**Product:** a battery-powered, remotely flown multi-rotor drone that sprays crops from a 10-litre tank.

**Who needs it and why**
- Rice growers, cooperatives and spray contractors, buying from a dealer's catalogue.
- Wet fields stop wheeled sprayers, and knapsack work is slow and exposes people to the chemical.

**Work it must do**
- Carry 10 litres of water-based pesticide.
- Hover for 0.14 h (about 8 minutes) from a full tank, with charge left.
- Peak lift of at least 1.75 times the loaded weight.
- Treat a strip at least 3 m wide and empty the tank within 5 minutes, at up to 3.3 bar.
- No leak when pitched 20 degrees.

**Size and mass**
- At most 18 kg ready to fly, without liquid.
- At most 2.2 m long and wide when spread.
- Folded, with packs in, it fits a van space 0.85 m square and 1.0 m high.

**Must fit**
- The 22.2 V, 16 Ah lithium polymer packs that customers already charge: 195 x 80 x 70 mm, 2.0 kg each. How many is open.
- Flat fan spray tips colour-coded to ISO 10625.

**Handling and safety**
- One person folds it and changes packs without tools.
- One action from outside, with nothing opened, makes the drives dead.

**Environment**
- Outdoors, in spray mist, splashes and mud; lands on rough field tracks.

**Volume and cost**
- 400 a year.
- A middle-priced product: cost matters, but field repairs matter as much. Worn or broken parts must be replaceable singly.

**Our shop**
- A small machinery maker with general machining, sheet-metal, tube, welding and assembly benches. Outside suppliers offer plastics moulding, castings, extrusions, composites, rubber, circuit boards, springs and surface finishing.

## Design

**What has to be lifted**

At the brief's limits I lift 18 kg of machine and 10 kg of liquid: 275 N, or 69 N on each of four rotors. My own budget is 14.5 kg with packs, so 24.5 kg loaded and 60 N a rotor. I size the drives to the budget and check them at the limit.

I use 730 mm propellers on a square of about 906 mm, which leaves some 175 mm between tips. Six 596 mm propellers would give the same disc area inside 2.2 m and might survive a dead motor. They would also add two motors, controllers and hinges to a middle-priced machine. I stay with four, so a dead rotor brings it down: an open hazard, to be put to the buyers. The flight controller must therefore be set to keep it below 10 m and inside a fenced area, and to stop all drives if it tumbles. All three must be proven before release. How far outside people must stand isn't fixed yet: it has to be worked out from its fall at full speed, and may leave field edges unsprayed.

A propeller gives 63 N at 3,250 rpm for 2 N m, and 125 N at 4,600 rpm for 4 N m. Loaded hover therefore needs about 1.9 N m, and 2.2 N m at the brief's mass limit. The outrunner is rated at 2.2 N m with a 4.0 N m peak, so it drives the propeller directly, but with nothing to spare at that limit; a heat run must show whether it's big enough.

The four shafts take about 2.5 kW in hover. At 80% efficiency that is 3.15 kW, and 0.14 h uses 441 Wh. One pack holds 22.2 x 16 = 355 Wh, so I need two. In parallel they would give 142 A in hover; in series it is 71 A at 44.4 V, with far lighter copper.

**Where the liquid goes**

The tank sits under the body, centred, so trim hardly moves as it empties. On top it would raise the weight over a skid track of only about 385 mm and put the filler above the electronics. The packs lie on the deck under a canopy instead.

The tank is rotationally moulded HDPE with a 3 mm wall. At 400 a year a cheap tool matters more than cycle time. It rests on collars welded into the skid legs, and the body is screwed to posts that pass through moulded sleeves in the tank. The filler stands on a neck behind the tank, level with its top, where liquid covers it once the nose rises, so its cap is closed and gasketed. A float valve in the top lets air through and shuts against slosh.

**Arms that thrust closes**

Arms folding sideways at one level would not fit: neighbouring pivots are 334 mm apart and the motors stand about 405 mm from them, so each arm would run into the next hinge. I fold the arms down on the skids.

The pin sits low in the hinge bracket and the socket bears on the bracket higher up. Peak thrust gives 125 N x 0.41 m = 51 N m about the pin, and it presses the joint shut with about 1.2 kN, 44 mm above the pin. The M6 wing screw holds only the arm's weight and landing shocks. Eight turns free it, and a spring keeps it clear.

The arm tube is phenolic laminate, 30 mm outside and 26 mm inside. At the socket's mouth the moment is 125 x 0.354 = 44 N m over a section modulus of 1,155 mm³, or 38 MPa. The laminate's fatigue strength when damp has yet to be set against that. Stiffness worries me more, so a sample arm gets a vibration test. Arms rise 5 degrees; a 3-degree wedge under each motor leaves the rotor leaning 2 degrees inward.

Sockets and brackets are milled 7075-T6 and the motor mounts 6061-T6. 1,600 of each a year is few for die-casting tools, and milling gives me true bores. The body is two routed 2.5 mm phenolic laminate plates, 60 mm apart, with tabbed 2 mm panels between.

**Rotors**

I build each motor from a bought stator and magnet ring. A 12 mm stainless shaft runs in two 6901 bearings. Its head carries the lift from the bell and also centres the propeller hub. A wave spring preloads the bearings.

Blades are injection moulded in PA6-GF30, 1,600 of each hand a year. They pivot on 8 mm shoulder bolts, 32 mm from the shaft. I estimate a pull of 2,350 N a blade at peak speed, still to be tested, so each root is held between a milled hub and a laser-cut plate. Disc springs and nylon washers give the folding friction.

**Getting width from four nozzles**

Nozzles under the motors would span only 0.9 m, and their hoses would cross the arm hinges. Two booms on the skids' lower braces put the outer spray tips 1.94 m apart. Each boom is a 20 mm laminate tube that rises 13.5 degrees, rests on a heel in its fork, and swings upright into a clip on the body.

The price is uneven spacing: about 500 mm between root nozzles and 720 mm from root to end. The end nozzles also stand about 150 mm outside the propellers' reach, where drift is likelier. Larger 110-02 tips at the roots and 110-015 at the ends pass 2 x 0.8 + 2 x 0.6 = 2.8 l/min at 3 bar. A bought 3.5 l/min diaphragm pump with a 3.3 bar relief valve feeds them.

The skids are bent 16 x 1.5 mm 6061 tube, each with a notched brace welded in. Between them sits a welded cradle of two cross tubes and the pump's rails. An M5 screw through each leg draws it into the notched end of a cross tube, where a tapped plug is welded in; a saddle under the screw's head spreads its force on the round leg. Skids and cradle are powder coated. The canopy is vacuum-formed ABS, drafted 3 degrees to leave its tool.

**Leads and hoses**

Power and signal leads run inside the arm tubes, with a slack loop in the body for the fold. Each speed controller lies in its motor mount, so three short phase leads suffice, and a slot in the cover drains water that comes through the motor. Each arm has its own 60 A fuse. A loop key in the front panel joins the packs in series; pulling it opens the circuit. Hoses to the outer nozzles run inside the booms. The pump's lead parts at a sealed plug on the skid frame, so body and frame separate.

**Building and mending it**

Skids and cradle are welded and coated, then screwed together and taped, and this frame takes the pump and tank. On the bench, the bottom plate gets its brackets, board, flight controller and complete arms, while both its faces are open. This hull is screwed to the legs; panels and deck close it. Booms follow, then the balanced propellers, packs and canopy, and the key last. Arms, booms and propellers come off singly, and so does a skid once the hull, the tank and its boom are off.

**Check against the brief**

- 10 litres: to be tested by filling.
- 0.14 h hover: met by calculation, using 9.9 Ah of 16 on my budget and 11.1 Ah at 16.4 kg.
- 18 kg: met. Adding up the pieces and wiring gives about 16.4 kg, though that overruns my 14.5 kg budget. Hover then draws about 79 A, or 3.5 kW, and eats into the reserve. Weight is my first thing to trim.
- Lift: not shown yet. 500 N is 2.1 times the budgeted weight, 1.9 times at 16.4 kg empty, and 1.8 times at the brief's limit. But 4,600 rpm takes 38 V at 120 rpm/V before losses, so thrust must be measured on part-drained packs, and the winding changed if it falls short.
- 3 m strip: to be tested, with evenness and drift. If too much drifts, the ends need coarser tips or shorter booms.
- Emptying: to be tested. Nominal flows give 10 / 2.8 = 3.6 minutes, but the pump's flow falls as pressure rises. The pressure limit is set by the 3.3 bar valve.
- 20-degree pitch: to be tested.
- Spread size: met, 1.97 m across the booms and 1.64 m fore and aft.
- Folded size: met, about 0.72 m square and 0.90 m high with blades swung in.
- Packs: two of 195 x 80 x 70 mm fit the deck, but need QS10 plugs; which plugs customers have is still to be asked. ISO 10625 tips: met, yellow 02 and green 015.
- No tools: met, with wing screws, friction pivots, straps and quarter-turn canopy studs.
- Drives dead from outside: met by the key.
- Mist, splash and mud: to be tested. The body is meant to be splash-proof only and must not be hosed down, which buyers haven't yet agreed to.
- Rough landings: to be drop-tested. The root nozzles clear the ground by only about 50 mm, so stubble can reach them: they need guards or a higher boom pivot before release.
- Single replacement: met for arms, booms, nozzles and skids, and for blades at a dealer's. Welded to the cross tubes, a bent skid would mean a new frame, so each is held by two screws there; this adds about 35 g and four joints to drop-test. Blades are paired by weight, and nylon gains weight in the damp, so a dry spare won't match its partner. Dealers therefore get the balancing stand that our own bench uses, with a spindle for the hub's 16 mm recess. They rebalance the propeller when one blade is changed, and again once the spare has taken up damp. In the field a whole balanced propeller goes on instead, if buyers will have that. Speed controllers, soldered to their phase leads, are dealers' work too.
- Cost: not costed; the parts list must be priced before release.

design.py (build123d, millimetres) builds the pieces and their assembly, and ends with product, the parts list, where each made piece names the folder of its shop programs. Its other words: bodies: what moves as one, the first standing still; joins: how the copies of a body hold; joints: a tree, each at 0 in the pose drawn; stops: copies that meet at the end of a range; order: each copy with the way it comes from, and how far; show: about six seconds of the product at work; bends: pressed aside as the other moves; carries: the load of its use; yearly: how many are made in a year; spec: the ratings, loads, sizes and flows of such a product; drives: what moves each axis; tools: tool points with their payload; balances: it walks, flies, swims or balances; harnesses: wires and cables with their ends, holds and runs, cut to length. Part 1 of 3:

FILE: design.py
"""Four-rotor crop spraying drone, 10 litres: folding arms and blades, laminate box body, tank, looped skids and two spray booms."""
import math
from functools import cache

from build123d import *


LEAD_IN, PRESS, DOWEL_PLAY = 0.5, 0.04, 0.1
CLEAR = {3: 3.4, 4: 4.5, 5: 5.5, 6: 6.6}  # ISO 273, medium
PITCH = {3: 0.5, 4: 0.7, 5: 0.8, 6: 1.0}  # ISO 261, coarse
PIVOT_D, BLADE_PIVOT_D, PIVOT_PLAY, WASHER_T = 6, 8, 0.06, 1.6
WASHER_D, BLADE_WASHER_D, WASHER_SEAT = 12, 16, 1  # each nylon washer is pushed into a recess
WASHER_RISE = WASHER_T - WASHER_SEAT

# Body: two plates and four tabbed panels
BODY_Z, PLATE_T, BAY_H, BODY_HALF = 453, 2.5, 60, 171
FLOOR_Z = BODY_Z + PLATE_T
CEILING_Z = FLOOR_Z + BAY_H
DECK_Z = CEILING_Z + PLATE_T
PANEL_AT, PANEL_L, PANEL_T = 167, 269, 2
TAB_AT, TAB_L, TAB_SLOT = (-100, 0, 100), 24, (29, 2.2)
DECK_NOSE, DECK_CORNER = (190, 56), 220
HATCH_X, HATCH = -8, (120, 150, 15)
TONGUE_NOTCH, LEG_PORT = (45, 17), 20  # the deck lifts off past the locked arms, and a key reaches the leg screws through it
STANDOFF_D, STANDOFF_THREAD = 7, 8
SIDE_POST, PACK_POST = (36, 96), (112, 62)
STANDOFFS = [(i * x, j * y) for x, y in (SIDE_POST, PACK_POST) for i, j in ((1, -1), (1, 1), (-1, 1), (-1, -1))]
ARM_TIE, TIE_SLOT, TIE_BRIDGE = (20, 108), (6, 2.2), 12
SPRAY_EXIT, SPRAY_EXIT_D = (-72, -157.5), 12
RADIO_HOLE, RADIO_HOLE_AT = (80, 12), (-121, 0)

# Arms: front right, front left, rear left, rear right
ARM_ANGLES, SPINS, PROP_ANGLES = (-45, 45, 135, 225), (1, -1, 1, -1), (8, 95, 55, 48)
HINGE_R, DIHEDRAL, FOLD = 224, 5, 89.1  # the arms fold down on the skids
BRACKET_L, HINGE_W, BRACKET_WALL, BRACKET_DECK = 50, 44, 3.5, 8
LUG_W, LUG_T, LUG_R = 32, 8, 9
PIVOT, ARM_HEIGHT = (12, 12.5), 48  # from the foot of the bracket's face
BRACKET_SCREWS = [(x, y) for x in (-43, -13) for y in (-15, 15)]
CABLE_WINDOW, CABLE_WINDOW_Z = (24, 26, 6.5), 39
SIDE_WINDOW, SIDE_WINDOW_X = (26, 30, 6.5), -31
SOCKET_L, SOCKET_R, SOCKET_FLANGE, SOCKET_FLOOR, CABLE_BORE = 68, 18, 8, 10, 24
CHEEK_GAP, CHEEK_RECESS = LUG_W + 2 * WASHER_RISE + 0.2, 2.5
PINCH, PINCH_EAR, SOCKET_SLIT = (63, -25), (10, 14, 29), (26, 3)
TUBE_SCREW_X, PLUG_X, PLUG_T, PLUG_BORE, PLUG_PRESS, PLUG_SLIT = 54, 34, 8, 9.5, 0.8, 2  # grommet in the tube
LOCK_X, TONGUE_L, TONGUE_W, TONGUE_T, CAPTIVE_T = -24, 33, 16, 15, 3
LOCK_L, LOCK_THREAD, LOCK_NECK, LOCK_COLLAR, LOCK_SPIGOT, LOCK_TURNS = 23.5, 6.5, 4.6, (13, 2), 8, 8
LOCK_SPRING, LOCK_POCKET = (7.6, 0.6, 14.5), (8, 4.5)  # outside, wire and free length of the spring that lifts the freed screw
WING, LOCK_WASHER = (38, 14, 9), (13, 8.4, 0.8)
TUBE_D, TUBE_WALL, MOTOR_STATION = 30, 2, 422  # the tube is sold ground, 0 to 0.05 under size

# Motor mount, about the point where the motor stands over the tube's axis
MOUNT_END, MOUNT_BOX, MOUNT_CLAMP, MOUNT_SEAT = 43, -52, -110, -49
MOUNT_W, MOUNT_TOP, MOUNT_BOTTOM, MOUNT_BOSS, MOUNT_DECK = 42, 17.5, -16, 27, 4
CLAMP_H, CLAMP_SLIT, SLIT_SAW, SLIT_END = 24, 1.5, 25, (-72, 26.5)
DOG_X, DOG, DOG_SCREW_L = -56.5, (3.5, 2.5), 8  # a dog point in the tube sets the mount upright
CLAMP_SCREWS = [(x, y) for x in (-102, -86, -70) for y in (-17.8, 17.8)]
COVER_SCREWS = [(x, j * y) for x, y in ((-47.5, 16.5), (0, 22.5), (38.5, 16.5)) for j in (-1, 1)]
COVER_T, POCKET, POCKET_X = 1.5, (81, 36, 6.5), -4.5
BAY_DRAIN = (20, 5)  # slot at the low end of the speed controller's bay, for water that comes in through the motor
ESC, ESC_X, THERMAL_PAD = (58, 30, 14), 3, 0.5
TUBE_L = MOTOR_STATION + MOUNT_SEAT - SOCKET_FLOOR
WEDGE_ANGLE, WEDGE_T, SPOT_FACE = 3, 10, (8, 13)
MOTOR_DOWEL, MOTOR_DOWELS, DOWEL_DEPTH = (3, 16), [(0, -21), (0, 21)], 4

# Motor, from its foot
PEAK_THRUST = 125  # N, twice a rotor's share of the loaded weight
MOTOR_D, MOTOR_H, FOOT_D, CONE_H, BASE_H = 92, 44, 52, 8, 9
MOTOR_PCD, LEAD_X, LEAD_SLOT, LEAD_D = 38, -20, (15, 9), 12
SHAFT_D, BEARING_D, BEARING_W, INNER_RING_D = 12, 24, 6, 15.8  # bearing 6901
BEARING_Z, HUB_D, HUB_BORE = (5, 30), 29, 21
HUB_H, BEARING_SEAT = BEARING_Z[1] + BEARING_W, BEARING_D - 0.01  # M7
FLOATING_SEAT, PRELOAD_GAP = BEARING_D + 0.02, 1.5  # G7: the upper bearing floats on a wave spring
BEARING_GAP, JOURNAL_D = BEARING_Z[1] - BEARING_Z[0] - BEARING_W, SHAFT_D - 0.01  # g6
STATOR_Z, STATOR_D, STACK_H, TEETH, COIL_END, LEAD_SLEEVE = 14, 81, 20, 36, 2.5, (8.6, 27)
RING_D, RING_BORE, RING_H, MAGNETS = 89, 82, 22, 42
BELL_Z, BELL_TOP, SPOKES, SPOKE_W = 10, 6, 6, 7
BELL_WINDOW, BASE_WINDOW = (17, 41), (28, 41)
BELL_STEP, VENT_D, VENT_Z = 33, 3, 41
PILOT_D, PILOT_H, RETAINER_D, RETAINER_T = 16, 3, 15.5, 3
SHAFT_END, STATOR_SHOULDER = BEARING_Z[0] + 0.3, HUB_D + 1.6

# Propeller, from the top of the bell
PROP_R, BLADE_AT, ROOT_D, ROOT_H = 365, 32, 26, 13
HUB_T, HUB_CAP_T, HUB_DISC, HUB_PCD, HUB_COUNTERBORE = 11, 3, 34, 23, (6, 7)
BOLT_SEAT, SPRING_GAP = 3.5, 1.8  # the blade bolt's shoulder sits in the hub, and disc springs set the friction
ROOT_Z = HUB_T + WASHER_RISE + ROOT_H / 2
HUB_CAP_Z = HUB_T + 2 * WASHER_RISE + ROOT_H
BLADE_LAND, BLADE_FOLD = 0.9, (-123, 147)
# radius, chord, pitch angle, thickness, height of the leading edge: the blade cones up, so that its pull cancels the moment of its lift
BLADE_ROWS = [(36, 22, 0, 11, 0), (50, 27, 4, 10, 0.5), (64, 37, 14, 8.2, 3), (82, 52, 19, 6.4, 6), (104, 60, 20, 5.2, 7), (135, 60, 17, 4.6, 7.5),
              (175, 55, 13.5, 4.2, 8), (220, 49, 11, 3.8, 8.5), (265, 41, 9, 3.3, 9), (305, 34, 8, 2.8, 9.5), (335, 28, 7, 2.3, 10),
              (355, 21, 6.5, 1.9, 10), (PROP_R, 13, 6, 1.5, 10)]
EYE_CORE, EYE_CORES, EYE_CORE_PCD = (2.8, 2), 9, 19.5  # the root is cored from below: diameter and ceiling
FLUTE, FLUTES_X, FLUTES_Y = (40, 4, 1), 32, (-3.2, 4.8)  # length, width and ceiling
BOLT_HEAD_H, BOLT_SOCKET, BOLT_RELIEF = 3, (4, 2), (3.9, 1.6)
HINGE_PIN = (PIVOT_D, 11, HINGE_W - 0.5, 8)  # diameters of shoulder and head, lengths of shoulder and M5 thread
BLADE_BOLT = (BLADE_PIVOT_D, 15, HUB_CAP_Z + HUB_CAP_T + SPRING_GAP + BOLT_SEAT - HUB_T, 7)

# Canopy, from the underside of its flange
CANOPY_T, CANOPY_FLANGE, CANOPY_LIFT, RIM_W, RIM_H = 1.5, 18, 3, 4, 9
SEAL_T, SEAL_W, VENT_SCREEN = 4.5, 5, (108, 55, 0.3, 4)
CANOPY_TAIL, CANOPY_NOSE, CANOPY_HALF, CANOPY_DRAFT = -157, 169, 105, 3
CANOPY_PLAN = [(CANOPY_TAIL, 68), (-117, CANOPY_HALF), (75, CANOPY_HALF), (CANOPY_NOSE, 48)]
CANOPY_RIDGE = [(-87, 104), (-56, 87), (69, 87), (172, 50)]
SHOULDER_Z, SHOULDER_SLOPE, CANOPY_EDGE = 71, 35, 9
GILLS_X, GILL_L, GILL_R = range(84, 141, 14), 56, 4
TAIL_VENTS_Z, TAIL_VENT = range(24, 64, 13), (96, 6)
STUD_OFFSET, STUD_HEAD, STUD_TURN = 12.5, (9, 2.5), 90
STUD_D, STUD_L, STUD_HOLE, CATCH_D, CATCH_Z, RECEPTACLE_D = 4.8, 8, 5, 1.2, -5, 9  # quarter-turn fasteners, size 3
CATCH_L, CATCH_DETENT, CATCH_PRELOAD = 7, 0.4, 0.15

# Supply and electronics
PACK_VOLTS, HOVER_AMPS = 44.4, 71  # with a full tank; fresh packs give 50.4 V
ARM_AMPS, PHASE_AMPS, PUMP_AMPS, PACK_AMPS = 21.5, 28, 3.75, 88  # at the drives' rated torque
PACK, PACK_X, PACK_Y, PAD_T = (195, 80, 70), -11, 44, 2
STRAPS_X, STRAP_W, STRAP_T = (-88, 72), 20, 1.2
PAD, PADS_X, KEY_HOLE = (16, 68), (-98, 72), 8
INLET_X, INLET_Y, INLET, INLET_SCREW, LINK_Z = 122, 29, (18, 36), 23, 22
INLET_DEPTH, POLE_D, POLE_L, POLE_PITCH, PLUG_GRIP = 15, 13, 13, 16, 20  # QS10
BOARD, BOARD_X, BOARD_T, BOARD_LIFT = (144, 110, 4), -18, 2, 8
BOARD_SCREWS = [(x, y) for x in (-84, 0, 48) for y in (-49, 49)]
ARM_PLUG, SIGNAL_PLUG = (20, 30.5), (37, 51)
TERMINALS, TERMINAL, TERMINAL_HOLE, LUG_PALM = [(41, -24), (41, 24)], (14, 9), 8.4, 1.5
BOARD_TOP = FLOOR_Z + BOARD_LIFT + BOARD_T
CONTROLLER, CONTROLLER_X, DAMPER_T = (46, 72, 16), -121, 4
RADIO, RADIO_AT = (16, 40, 14), (-139, 48)
MAST_X, MAST_Y, MAST_H, GNSS, GNSS_X, GNSS_EAR = -134, 23, 82, (38, 14), -129, 2.5  # behind the packs
MASTS = [(MAST_X, -MAST_Y), (MAST_X, MAST_Y)]
LAMP_D, LAMP_Z = 12, 34

# Tank, from its top
TANK_L, TANK_W, TANK_CORNER, TANK_EDGE, TANK_WALL, TANK_GAP = 346, 310, 55, 6, 3, 2.5
TANK_Z, TANK_WASHER_T = BODY_Z - TANK_GAP, 3
LEDGE_H, TANK_SIDE, TANK_DEPTH, SUMP_W = 20, 81, 166, 92
RECESS_Y, RECESS_HALF, BOSS_HALF, BOSS_SLOPE = 122, 82, 31, (40, 97)
FILLER_X, FILLER_Z, FILLER_D, FILLER_LEAN, FILLER_THREAD, NECK_W = -293, 5, 58, 4, 14, 50
NECK_FLOOR, NECK_SLOPE = 32.5, 13.5
TANK_PANEL, PANEL_SINK = (110, 180), 7
SPIGOT_D, SPIGOT_L, SUMP_BOSS = 16, 12, (44, 5)
FILLER_HOLE, SUMP_HOLE, BREATHER_HOLE, BREATHER_AT = 46, 12, 16, (75, 0, -PANEL_SINK)
BREATHER_BORE, FLOAT_D, FLOAT_CAGE = 6, 9, (12, 13)
SUMP_Z = -TANK_DEPTH - SUMP_BOSS[1]
CAP_D, CAP_H, GASKET_T, GASKET_SQUEEZE = 66, 17, 2, 0.4

# Skids
SKID_D, SKID_WALL, BRACE_D, RAIL_D, BRACE_WALL, COPE_PLAY = 16, 1.5, 14, 12, 1.5, 0.1
LEG_X, LEG_Y, LEG_RAKE, SPLAY, ARCH_ANGLE = 58, 138, 39, 10, 6
SKID_BEND, ARCH_R, SKID_CORNER, WRAP_T = 50, 1600, 322, 0.5
SEAT_COLLAR, SEAT_POST, SEAT_SPIGOT, SEAT_SLEEVE, LEG_HOLE = (20, 3), 13, 12, 15, 7
SEAT_THREAD, LEG_WASHER = 15, (18, 6.4, 1.6)
WELD_VENT = 3
LEG_TOP = TANK_Z - LEDGE_H - SEAT_COLLAR[1]
SEAT_H = BODY_Z - LEG_TOP
CROSS_Z, LOWER_Z, RAIL_Y = 225, 114, 20
CROSS_SCREW, CROSS_PLUG_L, CROSS_SADDLE = 5, 20, (12, 11)  # lengths from the leg's centre
PUMP_PLATE, PUMP_PLATE_X, PUMP_PLATE_Y, PUMP_PLATE_T = (62, 124, 5), -45, 22, 2.5
PUMP_PLATE_Z = CROSS_Z - RAIL_D / 2 - PUMP_PLATE_T

# Spray gear
PUMP_Z, PUMP_D, PUMP_L, PUMP_HEAD, RELIEF_VALVE = 189, 52, 76, (53, 48), (21, 30)
PUMP_X = PUMP_PLATE_X + PUMP_L / 2
PUMP_SCREWS = [(x, y) for x in (-22, 22) for y in (-32, 32)]
PUMP_PORT, FLOW_Y, FLOW_SCREW, FLOW_H, FLOW_NIPPLE = (24, 35, -7), 66, 16, 44, 10
FITTING_D, FITTING_L, FITTING_NECK, OUTLET_DROP, ELBOW_X, ELBOW_LEAN = 13, 18, 9, 15, -66, 20
HEAD_PCD, VALVE_SCREWS, PUMP_GRIP = 42, [(-9, -6), (9, -6)], 18
HOSE_D, SUCTION_D, HOSE_SOCKET = 6, 8, 11
BOOM_SIDES, BOOM_RISE, BOOM_UPRIGHT = (-90, 90), 13.5, 90
BOOM_D, BOOM_WALL, BOOM_L, NOZZLE_AT = 20, 1, 768, (42, 782)
BOOM_PIVOT, FORK_W, FORK_TOP, FORK_SCREW = (23, -13), 24, 17, 12.5
FORK_DOWEL, FORK_DOWEL_X, BRACE_HOLE = (5, 20), -8, 5.2  # through the brace, with room for its powder coat
CLIP_W, CLIP_H, CLIP_T, CLIP_MOUTH, CLIP_SCREW, CLIP_BOSS = 30, 16, 1.6, 17, 11, 7
KNUCKLE_T, KNUCKLE_FLAT, KNUCKLE_L, KNUCKLE_SPIGOT = 12, 16, 22, 30
KNOB, KNOB_SHOULDER, KNOB_SHANK, FORK_PLAY = (16, 7), (10, 6.6), 27, 0.4
ENTRY_AT, ENTRY_D, ENTRY_ANGLE = 94, 9, 40
FEED_BOSS, FEED_Z, FEED_THREAD, END_ELBOW_D = 10, -8, 5, 10.5
SADDLE_WALL, SADDLE_GAP, SADDLE_EAR, NOZZLE_CLAMP_W, NOZZLE_SCREW, NOZZLE_BOSS = 3.5, 0.5, 5, 14, 18, 8
NOZZLE_PORT_Z, NOZZLE_PORT_L, NOZZLE_CAP_Z, NOZZLE_CAP_H = -21, 22, -30, 27


def sin(angle):
    return math.sin(math.radians(angle))


def cos(angle):
    return math.cos(math.radians(angle))


def tan(angle):
    return math.tan(math.radians(angle))


def circle_of(diameter, count, start=0):
    return [(diameter / 2 * cos(start + 360 * k / count), diameter / 2 * sin(start + 360 * k / count)) for k in range(count)]


# The knee stands so high that the end bends of the splayed loop touch the floor.
HALF_CORNER = (90 - LEG_RAKE - ARCH_ANGLE) / 2
CORNER_DROP = (SKID_CORNER - LEG_X) / tan(LEG_RAKE)
KNEE_Z = SKID_D / 2 + WRAP_T + (CORNER_DROP + SKID_BEND - SKID_BEND * sin(HALF_CORNER + ARCH_ANGLE) / sin(HALF_CORNER)) * cos(SPLAY)
MOTOR_SCREWS, HUB_SCREWS, HEAD_SCREWS = circle_of(MOTOR_PCD, 4, 45), circle_of(HUB_PCD, 4, 45), circle_of(HEAD_PCD, 3, 30)
X, Y, Z = Vector(1, 0, 0), Vector(0, 1, 0), Vector(0, 0, 1)
ON_BASE, HANGING = (Align.CENTER, Align.CENTER, Align.MIN), (Align.CENTER, Align.CENTER, Align.MAX)


# ---------------------------------------------------------------- shared features

def outline(corners, plane=Plane.XY):
    """A closed sketch through corners (x, y) or (x, y, radius)."""
    with BuildSketch(plane) as sketch:
        Polygon(*[c[:2] for c in corners], align=None)
        for x, y, radius in (c for c in corners if len(c) == 3):
            fillet(sketch.vertices().sort_by_distance((x, y, 0))[0], radius)
    return sketch.sketch


def half_section(corners):
    """The sketch of a turned piece: corners (radius, z) or (radius, z, chamfer)."""
    with BuildSketch(Plane.XZ) as sketch:
        Polygon(*[c[:2] for c in corners], align=None)
        for r, z, size in (c for c in corners if len(c) == 3):
            chamfer(sketch.vertices().sort_by_distance((r, z, 0))[0], size)
    return sketch.sketch


def boss(at, along, diameter, length, mode=Mode.ADD):
    with Locations(Plane(at, z_dir=along)):
        Cylinder(diameter / 2, length, align=ON_BASE, mode=mode)


def hole(at, along, diameter, depth):
    boss(at, along, diameter, depth, Mode.SUBTRACT)


def lead_in(at, along, diameter):
    with Locations(Plane(at, z_dir=along)):
        Cone(diameter / 2 + LEAD_IN, diameter / 2, LEAD_IN, align=ON_BASE, mode=Mode.SUBTRACT)


def washer_seat(at, along, diameter, bore):
    hole(at, along, diameter, WASHER_SEAT)
    lead_in(Vector(at) + along * WASHER_SEAT, along, bore)


def core_depth(size, thread):
    return thread + 3 * PITCH[size]


def blind_thread(at, along, size, thread):
    hole(at, along, size, thread)
    hole(at, along, size - PITCH[size], core_depth(size, thread))


def ring(outside, bore, height):
    with BuildPart() as piece:
        with BuildSketch():
            Circle(outside / 2)
            Circle(bore / 2, mode=Mode.SUBTRACT)
        extrude(amount=height)
    return piece.part


def slab(length, width, height, corner):
    with BuildPart() as piece:
        with BuildSketch():
            RectangleRounded(length, width, corner)
        extrude(amount=height)
    return piece.part


# ---------------------------------------------------------------- body

def plate_sketch(corner, nose=None):
    """A body plate with its corners cut back to the hinge brackets, the panels' slots and the common holes."""
    with BuildSketch() as sketch:
        Rectangle(2 * BODY_HALF, 2 * BODY_HALF)
        Rectangle(2 * corner, 2 * corner, rotation=45, mode=Mode.INTERSECT)
        if nose:
            x, y = nose
            Polygon((BODY_HALF, -y - 14), (x, -y), (x, y), (BODY_HALF, y + 14), align=None)
        fillet(sketch.vertices(), 5)
        with PolarLocations(PANEL_AT, 4), Locations(*[(0, y) for y in TAB_AT]):
            SlotOverall(*TAB_SLOT, rotation=90, mode=Mode.SUBTRACT)
        with PolarLocations(HINGE_R, 4, ARM_ANGLES[0]), Locations(*BRACKET_SCREWS):
            Circle(CLEAR[4] / 2, mode=Mode.SUBTRACT)
        with Locations(*STANDOFFS):
            Circle(CLEAR[3] / 2, mode=Mode.SUBTRACT)
    return sketch.sketch


def make_bottom_plate():
    with BuildPart() as plate:
        extrude(plate_sketch(HINGE_R), PLATE_T)
        with BuildSketch():
            with GridLocations(2 * LEG_X, 2 * LEG_Y, 2, 2):
                Circle(LEG_HOLE / 2)
            with Locations(*BOARD_SCREWS):
                Circle(CLEAR[3] / 2)
            with Locations(SPRAY_EXIT):
                Circle(SPRAY_EXIT_D / 2)
            with GridLocations(2 * ARM_TIE[0], 2 * ARM_TIE[1], 2, 2), GridLocations(TIE_BRIDGE, 0, 2, 1):  # cable ties
                SlotOverall(*TIE_SLOT, rotation=90)
        extrude(amount=PLATE_T, mode=Mode.SUBTRACT)
    return plate.part


def make_top_plate():
    with BuildPart() as plate:
        extrude(plate_sketch(DECK_CORNER, DECK_NOSE), PLATE_T)
        with BuildSketch():  # openings under the canopy
            with Locations((HATCH_X, 0)):
                RectangleRounded(*HATCH)
            with Locations(*[(x, j * (PACK_Y + PACK[1] / 2 + 2)) for x in STRAPS_X for j in (-1, 1)]):
                SlotCenterToCenter(STRAP_W + 1, 4)
            with Locations(*[(x, 0) for x in STRAPS_X]):
                SlotCenterToCenter(STRAP_W + 1, 2 * PACK_Y - PACK[1])
            with Locations(RADIO_HOLE_AT):
                SlotOverall(*RADIO_HOLE, rotation=90)
            with Locations((INLET_X, -INLET_Y), (INLET_X, INLET_Y)):
                RectangleRounded(INLET[0] + 0.4, INLET[1] + 0.4, 4)
                with Locations((0, -INLET_SCREW), (0, INLET_SCREW)):
                    Circle(CLEAR[3] / 2)
            with Locations(*MASTS):
                Circle(CLEAR[3] / 2)
            with Locations(*CANOPY_STUDS):
                Circle(RECEPTACLE_D / 2)
            with Locations(*BOARD_SCREWS[:2]):  # a key reaches the board's rear screws
                Circle(KEY_HOLE / 2)
            with GridLocations(2 * LEG_X, 2 * LEG_Y, 2, 2):
                Circle(LEG_PORT / 2)
            with PolarLocations(HINGE_R, 4, ARM_ANGLES[0]):
                RectangleRounded(2 * TONGUE_NOTCH[0], TONGUE_NOTCH[1], 4)
        extrude(amount=PLATE_T, mode=Mode.SUBTRACT)
    return plate.part


def tabbed_panel():
    with BuildPart() as panel:
        with BuildSketch() as blank:
            Rectangle(PANEL_L, BAY_H)
            with Locations(*[(x, 0) for x in TAB_AT]):
                Rectangle(TAB_L, BAY_H + 2 * PLATE_T - 0.4)
            fillet([v for v in blank.vertices() if abs(v.X) < PANEL_L / 2 - 1 and abs(v.Y) < BAY_H / 2 + 1], 1.7)
        extrude(amount=PANEL_T)
    return panel.part


def make_side_panel():
    with BuildPart() as panel:
        add(tabbed_panel())
        for x in (-CLIP_SCREW, CLIP_SCREW):
            hole((x, 0, 0), Z, CLEAR[3], PANEL_T)
    return panel.part


def make_front_panel():
    with BuildPart() as panel:
        add(tabbed_panel())
        with BuildSketch(), Locations((0, LINK_Z - BAY_H / 2)):  # socket of the isolating link
            RectangleRounded(INLET[1] + 0.4, INLET[0] + 0.4, 4)
            with GridLocations(2 * INLET_SCREW, 0, 2, 1):
                Circle(CLEAR[3] / 2)
        extrude(amount=PANEL_T, mode=Mode.SUBTRACT)
    return panel.part


def make_rear_panel():
    with BuildPart() as panel:
        add(tabbed_panel())
        hole((0, LAMP_Z - BAY_H / 2, 0), Z, LAMP_D + 0.2, PANEL_T)  # status lamp
    return panel.part


def post(length):
    with BuildPart() as piece:
        revolve(half_section([(0, 0), (STANDOFF_D / 2, 0, 0.3), (STANDOFF_D / 2, length, 0.3), (0, length)]))
        blind_thread((0, 0, 0), Z, 3, STANDOFF_THREAD)
        blind_thread((0, 0, length), -Z, 3, STANDOFF_THREAD)
    return piece.part


def make_standoff():
    return post(BAY_H)


def make_antenna_mast():
    return post(MAST_H)


def make_power_board():
    with BuildPart() as board:
        with BuildSketch():
            with Locations((BOARD_X, 0)):
                RectangleRounded(*BOARD)
            with Locations(*BOARD_SCREWS):
                Circle(1.6, mode=Mode.SUBTRACT)
            with Locations(*TERMINALS):
                Circle(TERMINAL_HOLE / 2, mode=Mode.SUBTRACT)
        extrude(amount=BOARD_T)
    return board.part


def make_battery_pad():
    return slab(*PAD, PAD_T, 4)


def make_damping_pad():
    return slab(CONTROLLER[0] - 4, CONTROLLER[1] - 4, DAMPER_T, 4)


# ---------------------------------------------------------------- canopy

CANOPY_CORNERS = [(x, -y) for x, y in CANOPY_PLAN] + CANOPY_PLAN[::-1]


def beside_wall(k, share=0.5):
    """A place on the flange, so far along the k-th wall, with X pointing outward."""
    a, b = Vector(CANOPY_CORNERS[k]), Vector(CANOPY_CORNERS[k + 1])
    out = (b - a).cross(Z).normalized()
    return Plane(a + (b - a) * share + out * STUD_OFFSET, x_dir=out, z_dir=Z).location


AMIDSHIPS = CANOPY_PLAN[2][0] / (CANOPY_PLAN[2][0] - CANOPY_PLAN[1][0])
CANOPY_STUDS = [beside_wall(0), beside_wall(1, 1 - AMIDSHIPS), beside_wall(3), beside_wall(5, AMIDSHIPS), beside_wall(6)]


def canopy_plan(grow):
    with BuildSketch() as plan:
        Polygon(*CANOPY_CORNERS, align=None)
        offset(amount=grow, kind=Kind.INTERSECTION)
        fillet(plan.vertices(), CANOPY_EDGE + grow)
    return plan.sketch


@cache
def canopy_form(inset):
    """The faceted hood, inset from its outer skin: a stepped rim, drafted walls, sloping shoulders, a hump over the antenna and gills on the nose."""
    tail, quarter, waist, nose = (Vector(*p) for p in CANOPY_PLAN)
    walls = [(tail, -X), (nose, X)] + [(a, Z.cross(b - a).normalized()) for a, b in ((tail, quarter), (quarter, waist), (waist, nose))]
    facets = [Plane(at, z_dir=out * cos(CANOPY_DRAFT) + Z * sin(CANOPY_DRAFT)) for at, out in walls]
    facets.append(Plane((0, CANOPY_HALF - SHOULDER_Z * tan(CANOPY_DRAFT), SHOULDER_Z), z_dir=(0, sin(SHOULDER_SLOPE), cos(SHOULDER_SLOPE))))
    facets += [Plane((f.origin.X, -f.origin.Y, f.origin.Z), z_dir=(f.z_dir.X, -f.z_dir.Y, f.z_dir.Z)) for f in facets[2:]]
    (x0, z0), (x1, z1) = CANOPY_RIDGE[-2:]
    slope = (z1 - z0) / (x1 - x0)
    with BuildPart() as hood:
        with BuildSketch(Plane.XZ):
            Polygon((-200, -10), (200, -10), (200, z0 + slope * (200 - x0)), *CANOPY_RIDGE[-2::-1], (-200, CANOPY_RIDGE[0][1]), align=None)
            if inset:
                offset(amount=-inset, kind=Kind.INTERSECTION)
        extrude(amount=CANOPY_HALF + 10, both=True)
        for facet in facets:
            split(bisect_by=facet.offset(-inset), keep=Keep.BOTTOM)
        fillet([e for e in hood.edges() if e.center().Z > 0], CANOPY_EDGE - inset)
        knee = RIM_H - 0.4 * inset
        rim = [(z, RIM_W - inset - z * tan(CANOPY_DRAFT)) for z in (-10, knee)] + [(knee + 7, RIM_W - inset - 7)]
        loft([Pos(0, 0, z) * canopy_plan(grow) for z, grow in rim], ruled=True)
        fillet([e for e in hood.edges(Select.NEW) if e.center().Z > knee], 3 + inset)
        for x in GILLS_X:
            centre = Vector(x, 0, z0 + slope * (x - x0) + GILL_R / 2)
            with BuildSketch(Plane(centre)):
                SlotCenterToCenter(GILL_L, 2 * (GILL_R + inset), rotation=90)
                split(bisect_by=Plane.YZ)
            revolve(axis=Axis(centre, Y), mode=Mode.SUBTRACT)
    return hood.part


def make_canopy():
    with BuildPart() as canopy:
        add(canopy_form(0))
        split(bisect_by=Plane.XY)
        extrude(canopy_plan(CANOPY_FLANGE), CANOPY_T)
        fillet(canopy.faces().filter_by(Plane.XY).sort_by(Axis.Z)[1].inner_wires()[0].edges(), CANOPY_T)
        split(bisect_by=Plane.YZ.offset(-BODY_HALF))
        add(canopy_form(CANOPY_T), mode=Mode.SUBTRACT)
        with BuildSketch(Plane.YZ.offset(CANOPY_TAIL)), Locations(*[(0, z) for z in TAIL_VENTS_Z]):
            SlotOverall(*TAIL_VENT)
        extrude(amount=10, mode=Mode.SUBTRACT)
        for stud in CANOPY_STUDS:
            hole(stud.position, Z, STUD_HOLE, CANOPY_T)
    return canopy.part


def make_canopy_seal():
    """Stuck under the canopy's rim, inside its studs."""
    with BuildPart() as seal:
        extrude(canopy_plan(RIM_W - CANOPY_T + SEAL_W), SEAL_T)
        extrude(canopy_plan(RIM_W - CANOPY_T), SEAL_T, mode=Mode.SUBTRACT)
    return seal.part


# ---------------------------------------------------------------- arm hinge

TUBE_IN_BRACKET = Pos(0, 0, ARM_HEIGHT) * Rot(0, -DIHEDRAL, 0)


def on_socket(x, z):
    """A point of the bracket's side view in the socket's, whose X is the arm's axis."""
    return x * cos(DIHEDRAL) + (z - ARM_HEIGHT) * sin(DIHEDRAL), (z - ARM_HEIGHT) * cos(DIHEDRAL) - x * sin(DIHEDRAL)


SOCKET_PIVOT, LOCK_SEAT = on_socket(*PIVOT), on_socket(LOCK_X, BAY_H)
LOCK_WAY = Vector(sin(DIHEDRAL), 0, cos(DIHEDRAL))


def make_hinge_bracket():
    with BuildPart() as bracket:
        Box(BRACKET_L, HINGE_W, BAY_H, align=(Align.MAX, Align.CENTER, Align.MIN))
        chamfer(bracket.edges().filter_by(Axis.Y).group_by(Axis.Z)[-1].sort_by(Axis.X)[-1], 2.5)
        with BuildSketch(Plane.XZ):
            with Locations(PIVOT):
                Circle(LUG_R)
                Rectangle(PIVOT[0], 2 * LUG_R, align=(Align.MAX, Align.CENTER))
        extrude(amount=LUG_W / 2, both=True)
        Box(BRACKET_L, LUG_W - 2 * LUG_T, BAY_H, align=(Align.MIN, Align.CENTER, Align.MIN), mode=Mode.SUBTRACT)
        with BuildSketch(Plane.YZ.offset(-BRACKET_L)), Locations((0, BAY_H / 2)):  # room for the arm's leads
            RectangleRounded(HINGE_W - 2 * BRACKET_WALL, BAY_H - 2 * BRACKET_DECK, 6.5)
        extrude(amount=BRACKET_L - 5, mode=Mode.SUBTRACT)
        with BuildSketch(Plane.YZ), Locations((0, CABLE_WINDOW_Z)):
            RectangleRounded(*CABLE_WINDOW)
        extrude(amount=-BRACKET_L, mode=Mode.SUBTRACT)
        with BuildSketch(Plane.XZ), Locations((SIDE_WINDOW_X, BAY_H / 2)):
            RectangleRounded(*SIDE_WINDOW)
        extrude(amount=HINGE_W, both=True, mode=Mode.SUBTRACT)
        hole((PIVOT[0], -LUG_W / 2, PIVOT[1]), Y, PIVOT_D, LUG_W)
        for side in (-1, 1):
            washer_seat((PIVOT[0], side * LUG_W / 2, PIVOT[1]), -side * Y, WASHER_D, PIVOT_D)
        for at in BRACKET_SCREWS:
            hole(at, Z, 4, BAY_H)
        hole((LOCK_X, 0, BAY_H), -Z, 6, BRACKET_DECK)
    return bracket.part


def tangent_from(point, centre, radius, side):
    """Where a line from the point touches the circle."""
    dx, dy = point[0] - centre[0], point[1] - centre[1]
    angle = math.degrees(math.atan2(dy, dx) + side * math.acos(radius / math.hypot(dx, dy)))
    return centre[0] + radius * cos(angle), centre[1] + radius * sin(angle)


def make_arm_socket():
    """Thrust presses its back on the bracket; the wing screw holds its tongue down against the arm's weight."""
    deck, (px, pz) = BAY_H, SOCKET_PIVOT
    heel, tip, crook = on_socket(0, 28), (SOCKET_L, -SOCKET_R), on_socket(0, deck)
    behind, ahead = tangent_from(heel, SOCKET_PIVOT, LUG_R, 1), tangent_from(tip, SOCKET_PIVOT, LUG_R, -1)
    flank = tangent_from((HINGE_W / 2, 4), (0, 0), SOCKET_R, 1)
    with BuildPart() as socket:
        with BuildSketch(Plane.XZ) as side_view:
            with BuildLine():
                Polyline(ahead, tip, (SOCKET_L, SOCKET_R), (SOCKET_FLANGE, SOCKET_R), (SOCKET_FLANGE, SOCKET_R + 3), on_socket(2, deck + TONGUE_T),
                         on_socket(-TONGUE_L, deck + TONGUE_T), on_socket(-TONGUE_L, deck), crook, heel, behind)
                ThreePointArc(behind, (px, pz - LUG_R), ahead)
            make_face()
            fillet(side_view.vertices().sort_by_distance((*crook, 0))[0], 3.5)
        extrude(amount=HINGE_W / 2, both=True)
        with BuildSketch(Plane.YZ.offset(SOCKET_FLANGE)):  # the round back of the sleeve
            Polygon((HINGE_W / 2, 4), (HINGE_W / 2, 30), (-HINGE_W / 2, 30), (-HINGE_W / 2, 4), (-flank[0], flank[1]), flank, align=None)
            Circle(SOCKET_R, mode=Mode.SUBTRACT)
        extrude(amount=SOCKET_L, mode=Mode.SUBTRACT)
        beside_tongue = [on_socket(0, deck - 10), on_socket(0, deck + 20), on_socket(-40, deck + 20), on_socket(-40, deck - 10)]
        for side in (-1, 1):
            flat = Plane.XZ.offset(-side * HINGE_W / 2)
            extrude(outline(beside_tongue, flat), (HINGE_W - TONGUE_W) / 2, dir=-side * Y, mode=Mode.SUBTRACT)
            extrude(outline([(10, -8, 3.5), (21, -37, 3.5), (62, -17, 3.5), (62, -8, 3.5)], flat), CHEEK_RECESS, dir=-side * Y, mode=Mode.SUBTRACT)
        with Locations((0, 0, -SOCKET_R)):
            Box(3 * SOCKET_L, CHEEK_GAP, 40, align=HANGING, mode=Mode.SUBTRACT)
        with Locations((PINCH[0], 0, 0)):
            Box(*PINCH_EAR, align=HANGING)
        hole((SOCKET_L, 0, 0), -X, TUBE_D, SOCKET_L - SOCKET_FLOOR)
        lead_in((SOCKET_L, 0, 0), -X, TUBE_D)
        hole((SOCKET_L, 0, -2), -X, CABLE_BORE, SOCKET_L + 3)
        with BuildSketch(), Locations((SOCKET_L, 0)):
            SlotCenterToCenter(2 * SOCKET_SLIT[0], SOCKET_SLIT[1])
        extrude(amount=-40, mode=Mode.SUBTRACT)
        hole((PINCH[0], 0, PINCH[1]), Y, CLEAR[3], PINCH_EAR[1] / 2)
        hole((PINCH[0], 0, PINCH[1]), -Y, 3, PINCH_EAR[1] / 2)
        hole((TUBE_SCREW_X, -HINGE_W / 2, 0), Y, 4, HINGE_W)
        hole((px, -HINGE_W / 2, pz), Y, PIVOT_D, HINGE_W)
        for side in (-1, 1):
            lead_in((px, side * HINGE_W / 2, pz), -side * Y, PIVOT_D)
        hole((LOCK_SEAT[0], 0, LOCK_SEAT[1]), LOCK_WAY, 6, TONGUE_T)  # this short thread keeps the lock screw captive
        hole((LOCK_SEAT[0], 0, LOCK_SEAT[1]), LOCK_WAY, CLEAR[6], TONGUE_T - LOCK_POCKET[1] - CAPTIVE_T)
        hole(Vector(LOCK_SEAT[0], 0, LOCK_SEAT[1]) + LOCK_WAY * TONGUE_T, -LOCK_WAY, *LOCK_POCKET)
    return socket.part


def shoulder_bolt_section(size, head_d, shoulder, thread):
    r, head_h = (size - PIVOT_PLAY) / 2, BOLT_HEAD_H
    relief_r, relief_z = BOLT_RELIEF[0] / 2, -shoulder - BOLT_RELIEF[1]
    return [(0, -shoulder - thread), (2.5, -shoulder - thread, LEAD_IN), (2.5, relief_z), (relief_r, relief_z), (relief_r, -shoulder),
            (r, -shoulder, LEAD_IN), (r, 0), (head_d / 2, 0), (head_d / 2, head_h, 1), (0, head_h)]


def shoulder_bolt(*sizes):
    with BuildPart() as bolt:
        revolve(half_section(shoulder_bolt_section(*sizes)))
        with BuildSketch(Plane.XY.offset(BOLT_HEAD_H)):
            RegularPolygon(BOLT_SOCKET[0] / 2, 6, major_radius=False)
        extrude(amount=-BOLT_SOCKET[1], mode=Mode.SUBTRACT)
    return bolt.part


def make_hinge_pin():
    return shoulder_bolt(*HINGE_PIN)


LOCK_SECTION = [(0, -LOCK_L), (3, -LOCK_L, 0.6), (3, LOCK_THREAD - LOCK_L), (LOCK_NECK / 2, LOCK_THREAD - LOCK_L + 1.5), (LOCK_NECK / 2, 0),
                (LOCK_COLLAR[0] / 2, 0), (LOCK_COLLAR[0] / 2, LOCK_COLLAR[1]), ((LOCK_SPIGOT + PRESS) / 2, LOCK_COLLAR[1]),
                ((LOCK_SPIGOT + PRESS) / 2, LOCK_COLLAR[1] + WING[2], LEAD_IN), (0, LOCK_COLLAR[1] + WING[2])]


def make_lock_screw():
    with BuildPart() as screw:
        revolve(half_section(LOCK_SECTION))
    return screw.part


def make_lock_wing():
    with BuildPart() as wing:
        with BuildSketch():
            RectangleRounded(*WING[:2], 4)
        extrude(amount=WING[2])
        hole((0, 0, 0), Z, LOCK_SPIGOT, WING[2])
        lead_in((0, 0, 0), Z, LOCK_SPIGOT)
    return wing.part


def make_arm_tube():
    with BuildPart() as tube:
        with BuildSketch(Plane.YZ):
            Circle(TUBE_D / 2)
            Circle(TUBE_D / 2 - TUBE_WALL, mode=Mode.SUBTRACT)
        extrude(amount=TUBE_L)
        hole((TUBE_SCREW_X - SOCKET_FLOOR, -TUBE_D / 2, 0), Y, 4.2, TUBE_D)
        hole((TUBE_L + DOG_X - MOUNT_SEAT, 0, 0), Y, DOG[0] + DOWEL_PLAY, TUBE_D)
    return tube.part


def make_arm_grommet():
    """Slit, so that it goes over the leads without their plugs."""
    with BuildPart() as grommet:
        add(ring(TUBE_D - 2 * TUBE_WALL + PLUG_PRESS, PLUG_BORE, PLUG_T))
        Box(TUBE_D, PLUG_SLIT, PLUG_T, align=(Align.MAX, Align.CENTER, Align.MIN), mode=Mode.SUBTRACT)
    return grommet.part


# ---------------------------------------------------------------- motor mount

MOTOR_ON_MOUNT = Pos(0, 0, MOUNT_TOP) * Rot(0, WEDGE_ANGLE, 0) * Pos(0, 0, WEDGE_T)


def mount_plan():
    with BuildSketch() as plan:
        with Locations(((MOUNT_END + MOUNT_BOX) / 2, 0)):
            Rectangle(MOUNT_END - MOUNT_BOX, MOUNT_W)
        Circle(MOUNT_BOSS)
        fillet([v for v in plan.vertices() if abs(v.X) < MOUNT_BOSS], 9)
        fillet(plan.vertices().group_by(Axis.X)[-1], 4)
    return plan.sketch


def make_motor_mount():
    foot = Plane(MOTOR_ON_MOUNT)
    with BuildPart() as mount:
        extrude(Pos(0, 0, MOUNT_BOTTOM) * mount_plan(), MOUNT_TOP - MOUNT_BOTTOM)
        with BuildSketch(Plane.YZ.offset(MOUNT_CLAMP)) as clamp:
            Circle(MOUNT_TOP)
            Rectangle(MOUNT_W, CLAMP_H)
            fillet([v for v in clamp.vertices() if abs(v.X) < MOUNT_TOP], 6.2)
        extrude(amount=MOUNT_BOX - MOUNT_CLAMP)
        with BuildSketch(Plane.XY.offset(MOUNT_BOTTOM)), Locations((POCKET_X, 0)):  # bay of the speed controller
            RectangleRounded(*POCKET)
        extrude(amount=MOUNT_TOP - MOUNT_DECK - MOUNT_BOTTOM, mode=Mode.SUBTRACT)
        hole((MOUNT_CLAMP, 0, 0), X, TUBE_D, MOUNT_SEAT - MOUNT_CLAMP)
        lead_in((MOUNT_CLAMP, 0, 0), X, TUBE_D)
        hole((MOUNT_SEAT, 0, 0), X, CABLE_BORE, 14)
        with BuildSketch(), Locations(*[(MOUNT_CLAMP, j * SLIT_END[1]) for j in (-1, 1)]):
            SlotCenterToCenter(2 * (SLIT_END[0] - MOUNT_CLAMP), SLIT_SAW)
        extrude(amount=CLAMP_SLIT / 2, both=True, mode=Mode.SUBTRACT)
        for at in CLAMP_SCREWS:
            hole(at, Z, CLEAR[3], CLAMP_H)
            hole(at, -Z, 3, CLAMP_H)
        for x, y in COVER_SCREWS:
            blind_thread((x, y, MOUNT_BOTTOM), Z, 3, 7.5)
        for x, y in MOTOR_SCREWS:
            hole(foot.from_local_coords((x, y, 0)), -foot.z_dir, CLEAR[4], 20)
            hole(foot.from_local_coords((x, y, -SPOT_FACE[1])), -foot.z_dir, SPOT_FACE[0], 5)
        hole(foot.from_local_coords((LEAD_X, 0, 0)), -foot.z_dir, LEAD_D, 20)
        hole((DOG_X, 0, 0), Y, 5, MOUNT_W / 2)
        for x, y in MOTOR_DOWELS:
            hole(foot.from_local_coords((x, y, 0)), -foot.z_dir, MOTOR_DOWEL[0] + DOWEL_PLAY, WEDGE_T + DOWEL_DEPTH)
    return mount.part


def make_mount_cover():
    with BuildPart() as cover:
        extrude(mount_plan(), COVER_T)
        split(bisect_by=Plane.YZ.offset(MOUNT_BOX + 0.3))
        for at in COVER_SCREWS:
            hole(at, Z, CLEAR[3], COVER_T)
        with BuildSketch(), Locations((POCKET_X - POCKET[0] / 2 + BAY_DRAIN[1] / 2, 0)):
            SlotOverall(*BAY_DRAIN, rotation=90)
        extrude(amount=COVER_T, mode=Mode.SUBTRACT)
    return cover.part


def lead_slot():
    with BuildSketch() as slot, Locations((LEAD_X, 0)):
        SlotOverall(*LEAD_SLOT, rotation=90)
    return slot.sketch


def make_motor_wedge():
    with BuildPart() as wedge:
        Cylinder(FOOT_D / 2, 2 * WEDGE_T, align=HANGING)
        split(bisect_by=Plane((0, 0, -WEDGE_T), z_dir=(-sin(WEDGE_ANGLE), 0, cos(WEDGE_ANGLE))))
        hole((0, 0, 0), -Z, BEARING_D + 2, 2 * WEDGE_T)
        extrude(lead_slot(), 2 * WEDGE_T, dir=-Z, mode=Mode.SUBTRACT)
        for at in MOTOR_SCREWS:
            hole(at, -Z, CLEAR[4], 2 * WEDGE_T)
        for at in MOTOR_DOWELS:
            hole(at, -Z, MOTOR_DOWEL[0], 2 * WEDGE_T)
    return wedge.part


# ---------------------------------------------------------------- motor

def cooling_windows(inner, outer):
    with BuildSketch() as windows:
        Circle(outer)
        Circle(inner, mode=Mode.SUBTRACT)
        with PolarLocations(outer / 2, SPOKES):
            Rectangle(outer + 2, SPOKE_W, mode=Mode.SUBTRACT)
        fillet(windows.vertices(), 3.5)
    return windows.sketch.rotate(Axis.Z, 180 / SPOKES)


BASE_OUTSIDE = [(FOOT_D / 2, 0), (MOTOR_D / 2, CONE_H), (MOTOR_D / 2, BASE_H), (STATOR_SHOULDER / 2, BASE_H), (STATOR_SHOULDER / 2, STATOR_Z),
                (HUB_D / 2, STATOR_Z), (HUB_D / 2, HUB_H, LEAD_IN)]
SPRING_SEAT = BEARING_Z[1] - PRELOAD_GAP
BASE_INSIDE = [(FLOATING_SEAT / 2, HUB_H, LEAD_IN), (FLOATING_SEAT / 2, SPRING_SEAT), (HUB_BORE / 2, SPRING_SEAT), (HUB_BORE / 2, BEARING_Z[0] + BEARING_W),
               (BEARING_SEAT / 2, BEARING_Z[0] + BEARING_W), (BEARING_SEAT / 2, 0, LEAD_IN)]


def make_motor_base():
    with BuildPart() as base:
        revolve(half_section(BASE_OUTSIDE + BASE_INSIDE))
        extrude(cooling_windows(*BASE_WINDOW), BASE_H, dir=Z, mode=Mode.SUBTRACT)
        extrude(lead_slot(), BASE_H, dir=Z, mode=Mode.SUBTRACT)
        for at in MOTOR_SCREWS:
            hole(at, Z, 4, BASE_H)
        for at in MOTOR_DOWELS:
            hole(at, Z, MOTOR_DOWEL[0] + DOWEL_PLAY, BASE_H)
    return base.part


RING_TOP = STATOR_Z + (STACK_H + RING_H) / 2
BELL_OUTSIDE = [(MOTOR_D / 2, BELL_Z), (MOTOR_D / 2, BELL_STEP + 3), (MOTOR_D / 2 - 1.5, BELL_STEP + 4.5), (MOTOR_D / 2 - 1.5, MOTOR_H, 1)]
BELL_INSIDE = [(RING_D / 2 - 2, MOTOR_H - BELL_TOP), (RING_D / 2 - 2, RING_TOP), (RING_D / 2, RING_TOP), (RING_D / 2, BELL_Z, LEAD_IN)]


def make_motor_bell():
    with BuildPart() as bell:
        revolve(half_section(BELL_OUTSIDE + [(SHAFT_D / 2, MOTOR_H, LEAD_IN), (SHAFT_D / 2, MOTOR_H - BELL_TOP)] + BELL_INSIDE))
        extrude(cooling_windows(*BELL_WINDOW), MOTOR_H, dir=Z, mode=Mode.SUBTRACT)
        for x, y in HUB_SCREWS:
            hole((x, y, MOTOR_H), -Z, 3, BELL_TOP)
        for x, y in circle_of(MOTOR_D, 2 * SPOKES, 15):  # air is flung out through the rim
            hole((x, y, VENT_Z), (-x, -y, 0), VENT_D, 7)
    return bell.part


SHAFT_SECTION = [(0, SHAFT_END), (JOURNAL_D / 2, SHAFT_END, LEAD_IN), (JOURNAL_D / 2, MOTOR_H - BELL_TOP), ((SHAFT_D + PRESS) / 2, MOTOR_H - BELL_TOP),
                 ((SHAFT_D + PRESS) / 2, MOTOR_H), (PILOT_D / 2 - 0.02, MOTOR_H), (PILOT_D / 2 - 0.02, MOTOR_H + PILOT_H, LEAD_IN), (0, MOTOR_H + PILOT_H)]


def make_motor_shaft():
    """Its head takes the lift from the bell and centres the propeller hub."""
    with BuildPart() as shaft:
        revolve(half_section(SHAFT_SECTION))
        blind_thread((0, 0, SHAFT_END), Z, 5, 11)
    return shaft.part


def make_bearing_spacer():
    """Carries the retainer screw's force from one inner ring to the other, past the balls."""
    return ring(RETAINER_D, SHAFT_D + 0.1, BEARING_GAP)


def make_bell_spacer():
    return ring(RETAINER_D, SHAFT_D + 0.1, MOTOR_H - BELL_TOP - HUB_H)


def make_shaft_retainer():
    return ring(RETAINER_D, CLEAR[5], RETAINER_T)


# ---------------------------------------------------------------- propeller

def hub_plan():
    with BuildSketch() as plan:
        SlotCenterToCenter(2 * BLADE_AT, ROOT_D)
        Circle(HUB_DISC / 2)
        fillet([v for v in plan.vertices() if abs(v.X) < HUB_DISC / 2], 10)
    return plan.sketch


def make_propeller_hub():
    with BuildPart() as hub:
        extrude(hub_plan(), HUB_T)
        hole((0, 0, 0), Z, PILOT_D, PILOT_H + 0.5)
        lead_in((0, 0, 0), Z, PILOT_D)
        for x, y in HUB_SCREWS:
            hole((x, y, 0), Z, CLEAR[3], HUB_T)
            hole((x, y, HUB_T), -Z, *HUB_COUNTERBORE)
        for x in (-BLADE_AT, BLADE_AT):
            hole((x, 0, 0), Z, 5, HUB_T)
            hole((x, 0, HUB_T), -Z, BLADE_PIVOT_D, BOLT_SEAT)
            washer_seat((x, 0, HUB_T), -Z, BLADE_WASHER_D, BLADE_PIVOT_D)
    return hub.part


def make_hub_plate():
    with BuildPart() as cap:
        with BuildSketch():
            add(hub_plan())
            with Locations(*HUB_SCREWS):  # the balanced propeller is screwed on as one
                Circle(HUB_COUNTERBORE[0] / 2, mode=Mode.SUBTRACT)
            with Locations((-BLADE_AT, 0), (BLADE_AT, 0)):
                Circle(BLADE_PIVOT_D / 2, mode=Mode.SUBTRACT)
        extrude(amount=HUB_CAP_T)
        for x in (-BLADE_AT, BLADE_AT):
            lead_in((x, 0, HUB_CAP_T), -Z, BLADE_PIVOT_D)
    return cap.part


def make_blade_bolt():
    return shoulder_bolt(*BLADE_BOLT)


def blade_line(row, spin, side):
    """Points from leading to trailing edge at one station: side 1 is the back, -1 the face, 0 the camber line."""
    radius, chord, angle, thickness, height = row
    ahead, camber = 5 + chord / 4, 0.04 * chord * min(angle / 6, 1)
    points = []
    for s in (0, 0.04, 0.12, 0.3, 0.5, 0.75, 1):
        half = BLADE_LAND / 2 + (thickness - BLADE_LAND) * 1.44 * s ** 0.6 * (1 - s)
        z = height - s * chord * sin(angle) + 4 * camber * s * (1 - s)
        points.append(Vector(radius - BLADE_AT, spin * (ahead - s * chord * cos(angle)), z + side * half))
    return points

def blade_cores(spin):
    """The eye is solid between gate and bolt, so that no weld line lies where the bolt bears."""
    underside = Plane.XY.offset(-ROOT_H / 2)
    with BuildPart() as cores:
        with BuildSketch(underside), PolarLocations(EYE_CORE_PCD / 2, EYE_CORES):
            Circle(EYE_CORE[0] / 2)
        extrude(amount=ROOT_H / 2 + EYE_CORE[1], taper=1)
        with BuildSketch(underside), Locations(*[(FLUTES_X, spin * y) for y in FLUTES_Y]):
            SlotOverall(*FLUTE[:2])
        extrude(amount=ROOT_H / 2 + FLUTE[2], taper=1)
    return cores.part


def blade(spin):
    """A twisted aerofoil that thickens into its root eye, which is drafted both ways. The neck stays under 30 MPa at full thrust."""
    r, h, seat = ROOT_D / 2, ROOT_H / 2, BLADE_WASHER_D / 2
    with BuildPart() as piece:
        sections = []
        for row in BLADE_ROWS:
            back, face = blade_line(row, spin, 1), blade_line(row, spin, -1)
            with BuildLine(mode=Mode.PRIVATE) as section:
                Spline(*back)
                Line(back[-1], face[-1])
                Spline(*face[::-1])
                Line(face[0], back[0])
            sections.append(Face(section.wire()))
        loft(sections)
        revolve(half_section([(0, -h), (r - 0.2, -h), (r, 0), (r - 0.2, h), (0, h)]))
        revolve(half_section([(0, h - WASHER_SEAT), (seat, h - WASHER_SEAT), (seat + 0.2, h), (0, h)]), mode=Mode.SUBTRACT)
        add(blade_cores(spin), mode=Mode.SUBTRACT)
        hole((0, 0, -h), Z, BLADE_PIVOT_D + 0.2, ROOT_H)
        split(bisect_by=Plane.YZ.offset(0.6 - r))  # flat for the gate
    return piece.part


def make_blade_ccw():
    return blade(1)


def make_blade_cw():
    return blade(-1)


# ---------------------------------------------------------------- tank

FILLER = Pos(FILLER_X, 0, FILLER_Z) * Rot(0, -FILLER_LEAN, 0)


def leg_recess(grow):
    floor, out, low = RECESS_Y - grow, TANK_W / 2 + 20, -TANK_DEPTH - 20
    near, far = RECESS_HALF - 9 + 0.75 * grow, RECESS_HALF + 5 + grow
    with BuildPart() as recess:
        extrude(outline([(-near, floor, 10 + grow), (near, floor, 10 + grow), (far, out), (-far, out)], Plane.XY.offset(low)), grow - LEDGE_H - low, dir=Z)
        fillet(recess.edges().group_by(Axis.Z)[-1], 5 + grow)
    return recess.part


def leg_boss(inset):
    """Stands between two legs, and slopes back into their recess."""
    back, face, top = RECESS_Y - 20, TANK_W / 2 - 0.5, -8
    with BuildPart() as block:
        with BuildSketch(Plane.YZ):
            Polygon((back, top), (back, -BOSS_SLOPE[1]), (RECESS_Y - 7, -BOSS_SLOPE[1]), (face, -BOSS_SLOPE[0]), (face, top), align=None)
            if inset:
                offset(amount=-inset, kind=Kind.INTERSECTION)
        extrude(amount=BOSS_HALF - inset, both=True)
        fillet(block.edges(), TANK_EDGE - inset)
    return block.part


def sunk_panel(grow):
    """Stiffens the tank's flat top."""
    with BuildPart() as panel:
        with Locations((0, 0, 15 - PANEL_SINK)):
            Box(TANK_PANEL[0] + 2 * grow, TANK_PANEL[1] + 2 * grow, 30 + 2 * grow)
        fillet(panel.edges(), 14 + grow)
    return panel.part


def filler_cup(inset):
    """The round end of the neck, whose floor slopes on into the tank."""
    with BuildPart() as cup:
        with Locations(FILLER * Pos(0, 0, -FILLER_THREAD - inset)):
            Cylinder(FILLER_D / 2 - inset, 60, align=HANGING)
        split(bisect_by=Plane((FILLER_X, 0, -NECK_FLOOR), z_dir=(sin(NECK_SLOPE), 0, cos(NECK_SLOPE))).offset(inset))
        fillet(cup.faces().sort_by(Axis.Z)[0].edges(), 11 - inset)
    return cup.part


@cache
def tank_form(inset):
    """The tank as a solid, inset from its outer skin."""
    i = inset
    with BuildPart() as tank:
        with BuildSketch(Plane.XY.offset(i / 2 - TANK_SIDE)) as plan:
            RectangleRounded(TANK_L - 2 * i, TANK_W - 2 * i, TANK_CORNER - i)
        with BuildSketch(Plane.XY.offset(i - TANK_DEPTH)):
            RectangleRounded(SUMP_W - 0.6 * i, SUMP_W - 0.6 * i, 42)
        loft(ruled=True)
        extrude(plan.sketch, TANK_SIDE - 1.5 * i)
        for z, radius in ((i / 2 - TANK_SIDE, 14), (i - TANK_DEPTH, 40), (-i, 8)):
            fillet([e for e in tank.edges() if abs(e.center().Z - z) < 0.01], radius - i)
        with BuildSketch(Plane.YZ.offset(10 - TANK_L / 2)), Locations((0, -44)):
            RectangleRounded(NECK_W + 6 - 2 * i, 38 - 2 * i, 15 - i)
        with BuildSketch(Plane.YZ.offset(FILLER_X + 4)), Locations((0, -21)):
            RectangleRounded(NECK_W + 3 - 2 * i, 23 - 2 * i, 11 - i)
        loft(ruled=True)
        fillet([e for e in tank.edges() if abs(e.center().X + TANK_L / 2 - i) < 0.01 and e.length < 2 * NECK_W and abs(e.center().Y) < NECK_W], 4 + i)
        add(filler_cup(i))
        boss_r, step = SUMP_BOSS[0] / 2 - i / 2, SUMP_Z + i
        revolve(half_section([(0, step), (boss_r - 4, step), (boss_r + 4, step + 6), (0, step + 6)]))
        with PolarLocations(0, 2):
            add(leg_recess(i), mode=Mode.SUBTRACT)
        if not inset:
            fillet(tank.edges(Select.NEW), TANK_WALL)
        with PolarLocations(0, 2):
            add(leg_boss(i))
        fillet(tank.edges(Select.NEW), 2 + i)
        with GridLocations(TANK_PANEL[0] + 40, 0, 2, 1):
            add(sunk_panel(i), mode=Mode.SUBTRACT)
        fillet(tank.edges(Select.NEW), TANK_EDGE - i)
        with GridLocations(2 * LEG_X, 2 * LEG_Y, 2, 2):  # moulded sleeves for the leg seats
            Cylinder(SEAT_SLEEVE / 2 + i, LEDGE_H + 1, align=HANGING, mode=Mode.SUBTRACT)
        if inset:
            fillet([e for e in tank.edges(Select.NEW) if e.bounding_box().min.Z > -LEDGE_H / 2], 1.5)
    return tank.part


def make_tank():
    mouth = Plane(FILLER).offset(-FILLER_THREAD)
    with BuildPart() as tank:
        add(tank_form(0))
        add(tank_form(TANK_WALL), mode=Mode.SUBTRACT)
        hole(mouth.origin, -mouth.z_dir, FILLER_HOLE, TANK_WALL + 1)
        hole((0, 0, SUMP_Z), Z, SUMP_HOLE, 2 * TANK_WALL)
        hole(BREATHER_AT, -Z, BREATHER_HOLE, 2 * TANK_WALL)
    return tank.part


def make_tank_washer():
    return ring(SEAT_POST + 10, SEAT_POST + 0.4, TANK_WASHER_T)


# ---------------------------------------------------------------- skid frame

def on_leg(z, end=1, side=-1):
    """The centre of a raked leg at that height."""
    drop = (KNEE_Z - z) / cos(SPLAY)
    return Vector(end * (LEG_X + drop * tan(LEG_RAKE)), side * (LEG_Y + drop * sin(SPLAY)), z)


def skid_corners():
    """The loop's centre line from one leg's top to the other's: corner points and their bend radii."""
    low = KNEE_Z - CORNER_DROP * cos(SPLAY)
    crown = on_leg(low + SKID_CORNER * tan(ARCH_ANGLE) * cos(SPLAY), 0)
    halves = [[(Vector(end * LEG_X, -LEG_Y, LEG_TOP), 0), (on_leg(KNEE_Z, end), SKID_BEND), (on_leg(low, end), SKID_BEND)] for end in (-1, 1)]
    return halves[0] + [(crown, ARCH_R)] + halves[1][::-1]


def skid_path():
    """Its straights and bends in turn."""
    corners, edges = skid_corners(), []
    with BuildLine(mode=Mode.PRIVATE):
        at = corners[0][0]
        for (before, _), (corner, radius), (after, _) in zip(corners, corners[1:], corners[2:]):
            into, onward = (corner - before).normalized(), (after - corner).normalized()
            setback = radius * tan(into.get_angle(onward) / 2)
            edges.append(Line(at, corner - into * setback))
            at = corner + onward * setback
            edges.append(TangentArc(corner - into * setback, at, tangent=into))
        edges.append(Line(at, corners[-1][0]))
    return edges


def bent_tube(edges, outside, wall):
    with BuildPart() as tube:
        with BuildSketch(Plane(edges[0] @ 0, z_dir=edges[0] % 0)):
            Circle(outside / 2)
            Circle(outside / 2 - wall, mode=Mode.SUBTRACT)
        sweep(path=Wire(edges))
    return tube.part


def make_skid_loop():
    with BuildPart() as loop:
        add(bent_tube(skid_path(), SKID_D, SKID_WALL))
        for end in (-1, 1):  # screws into the cross tubes
            hole(on_leg(CROSS_Z, end) - Y * SKID_D, Y, CLEAR[CROSS_SCREW], 2 * SKID_D)
    return loop.part


def make_skid_wrap():
    """Tape against scuffing, round the runner and both its end bends."""
    return bent_tube(skid_path()[3:-3], SKID_D + 2 * WRAP_T, WRAP_T)


def leg_way(end, side):
    return (on_leg(KNEE_Z, end, side) - on_leg(0, end, side)).normalized()


def brace_copes(z):
    return [(X * on_leg(z, end).X, leg_way(end, -1)) for end in (-1, 1)]


def cross_copes():
    return [(Y * on_leg(CROSS_Z, 1, side).Y, leg_way(1, side)) for side in (-1, 1)]


def rail_copes():
    return [(X * on_leg(CROSS_Z, end).X, Y) for end in (-1, 1)]
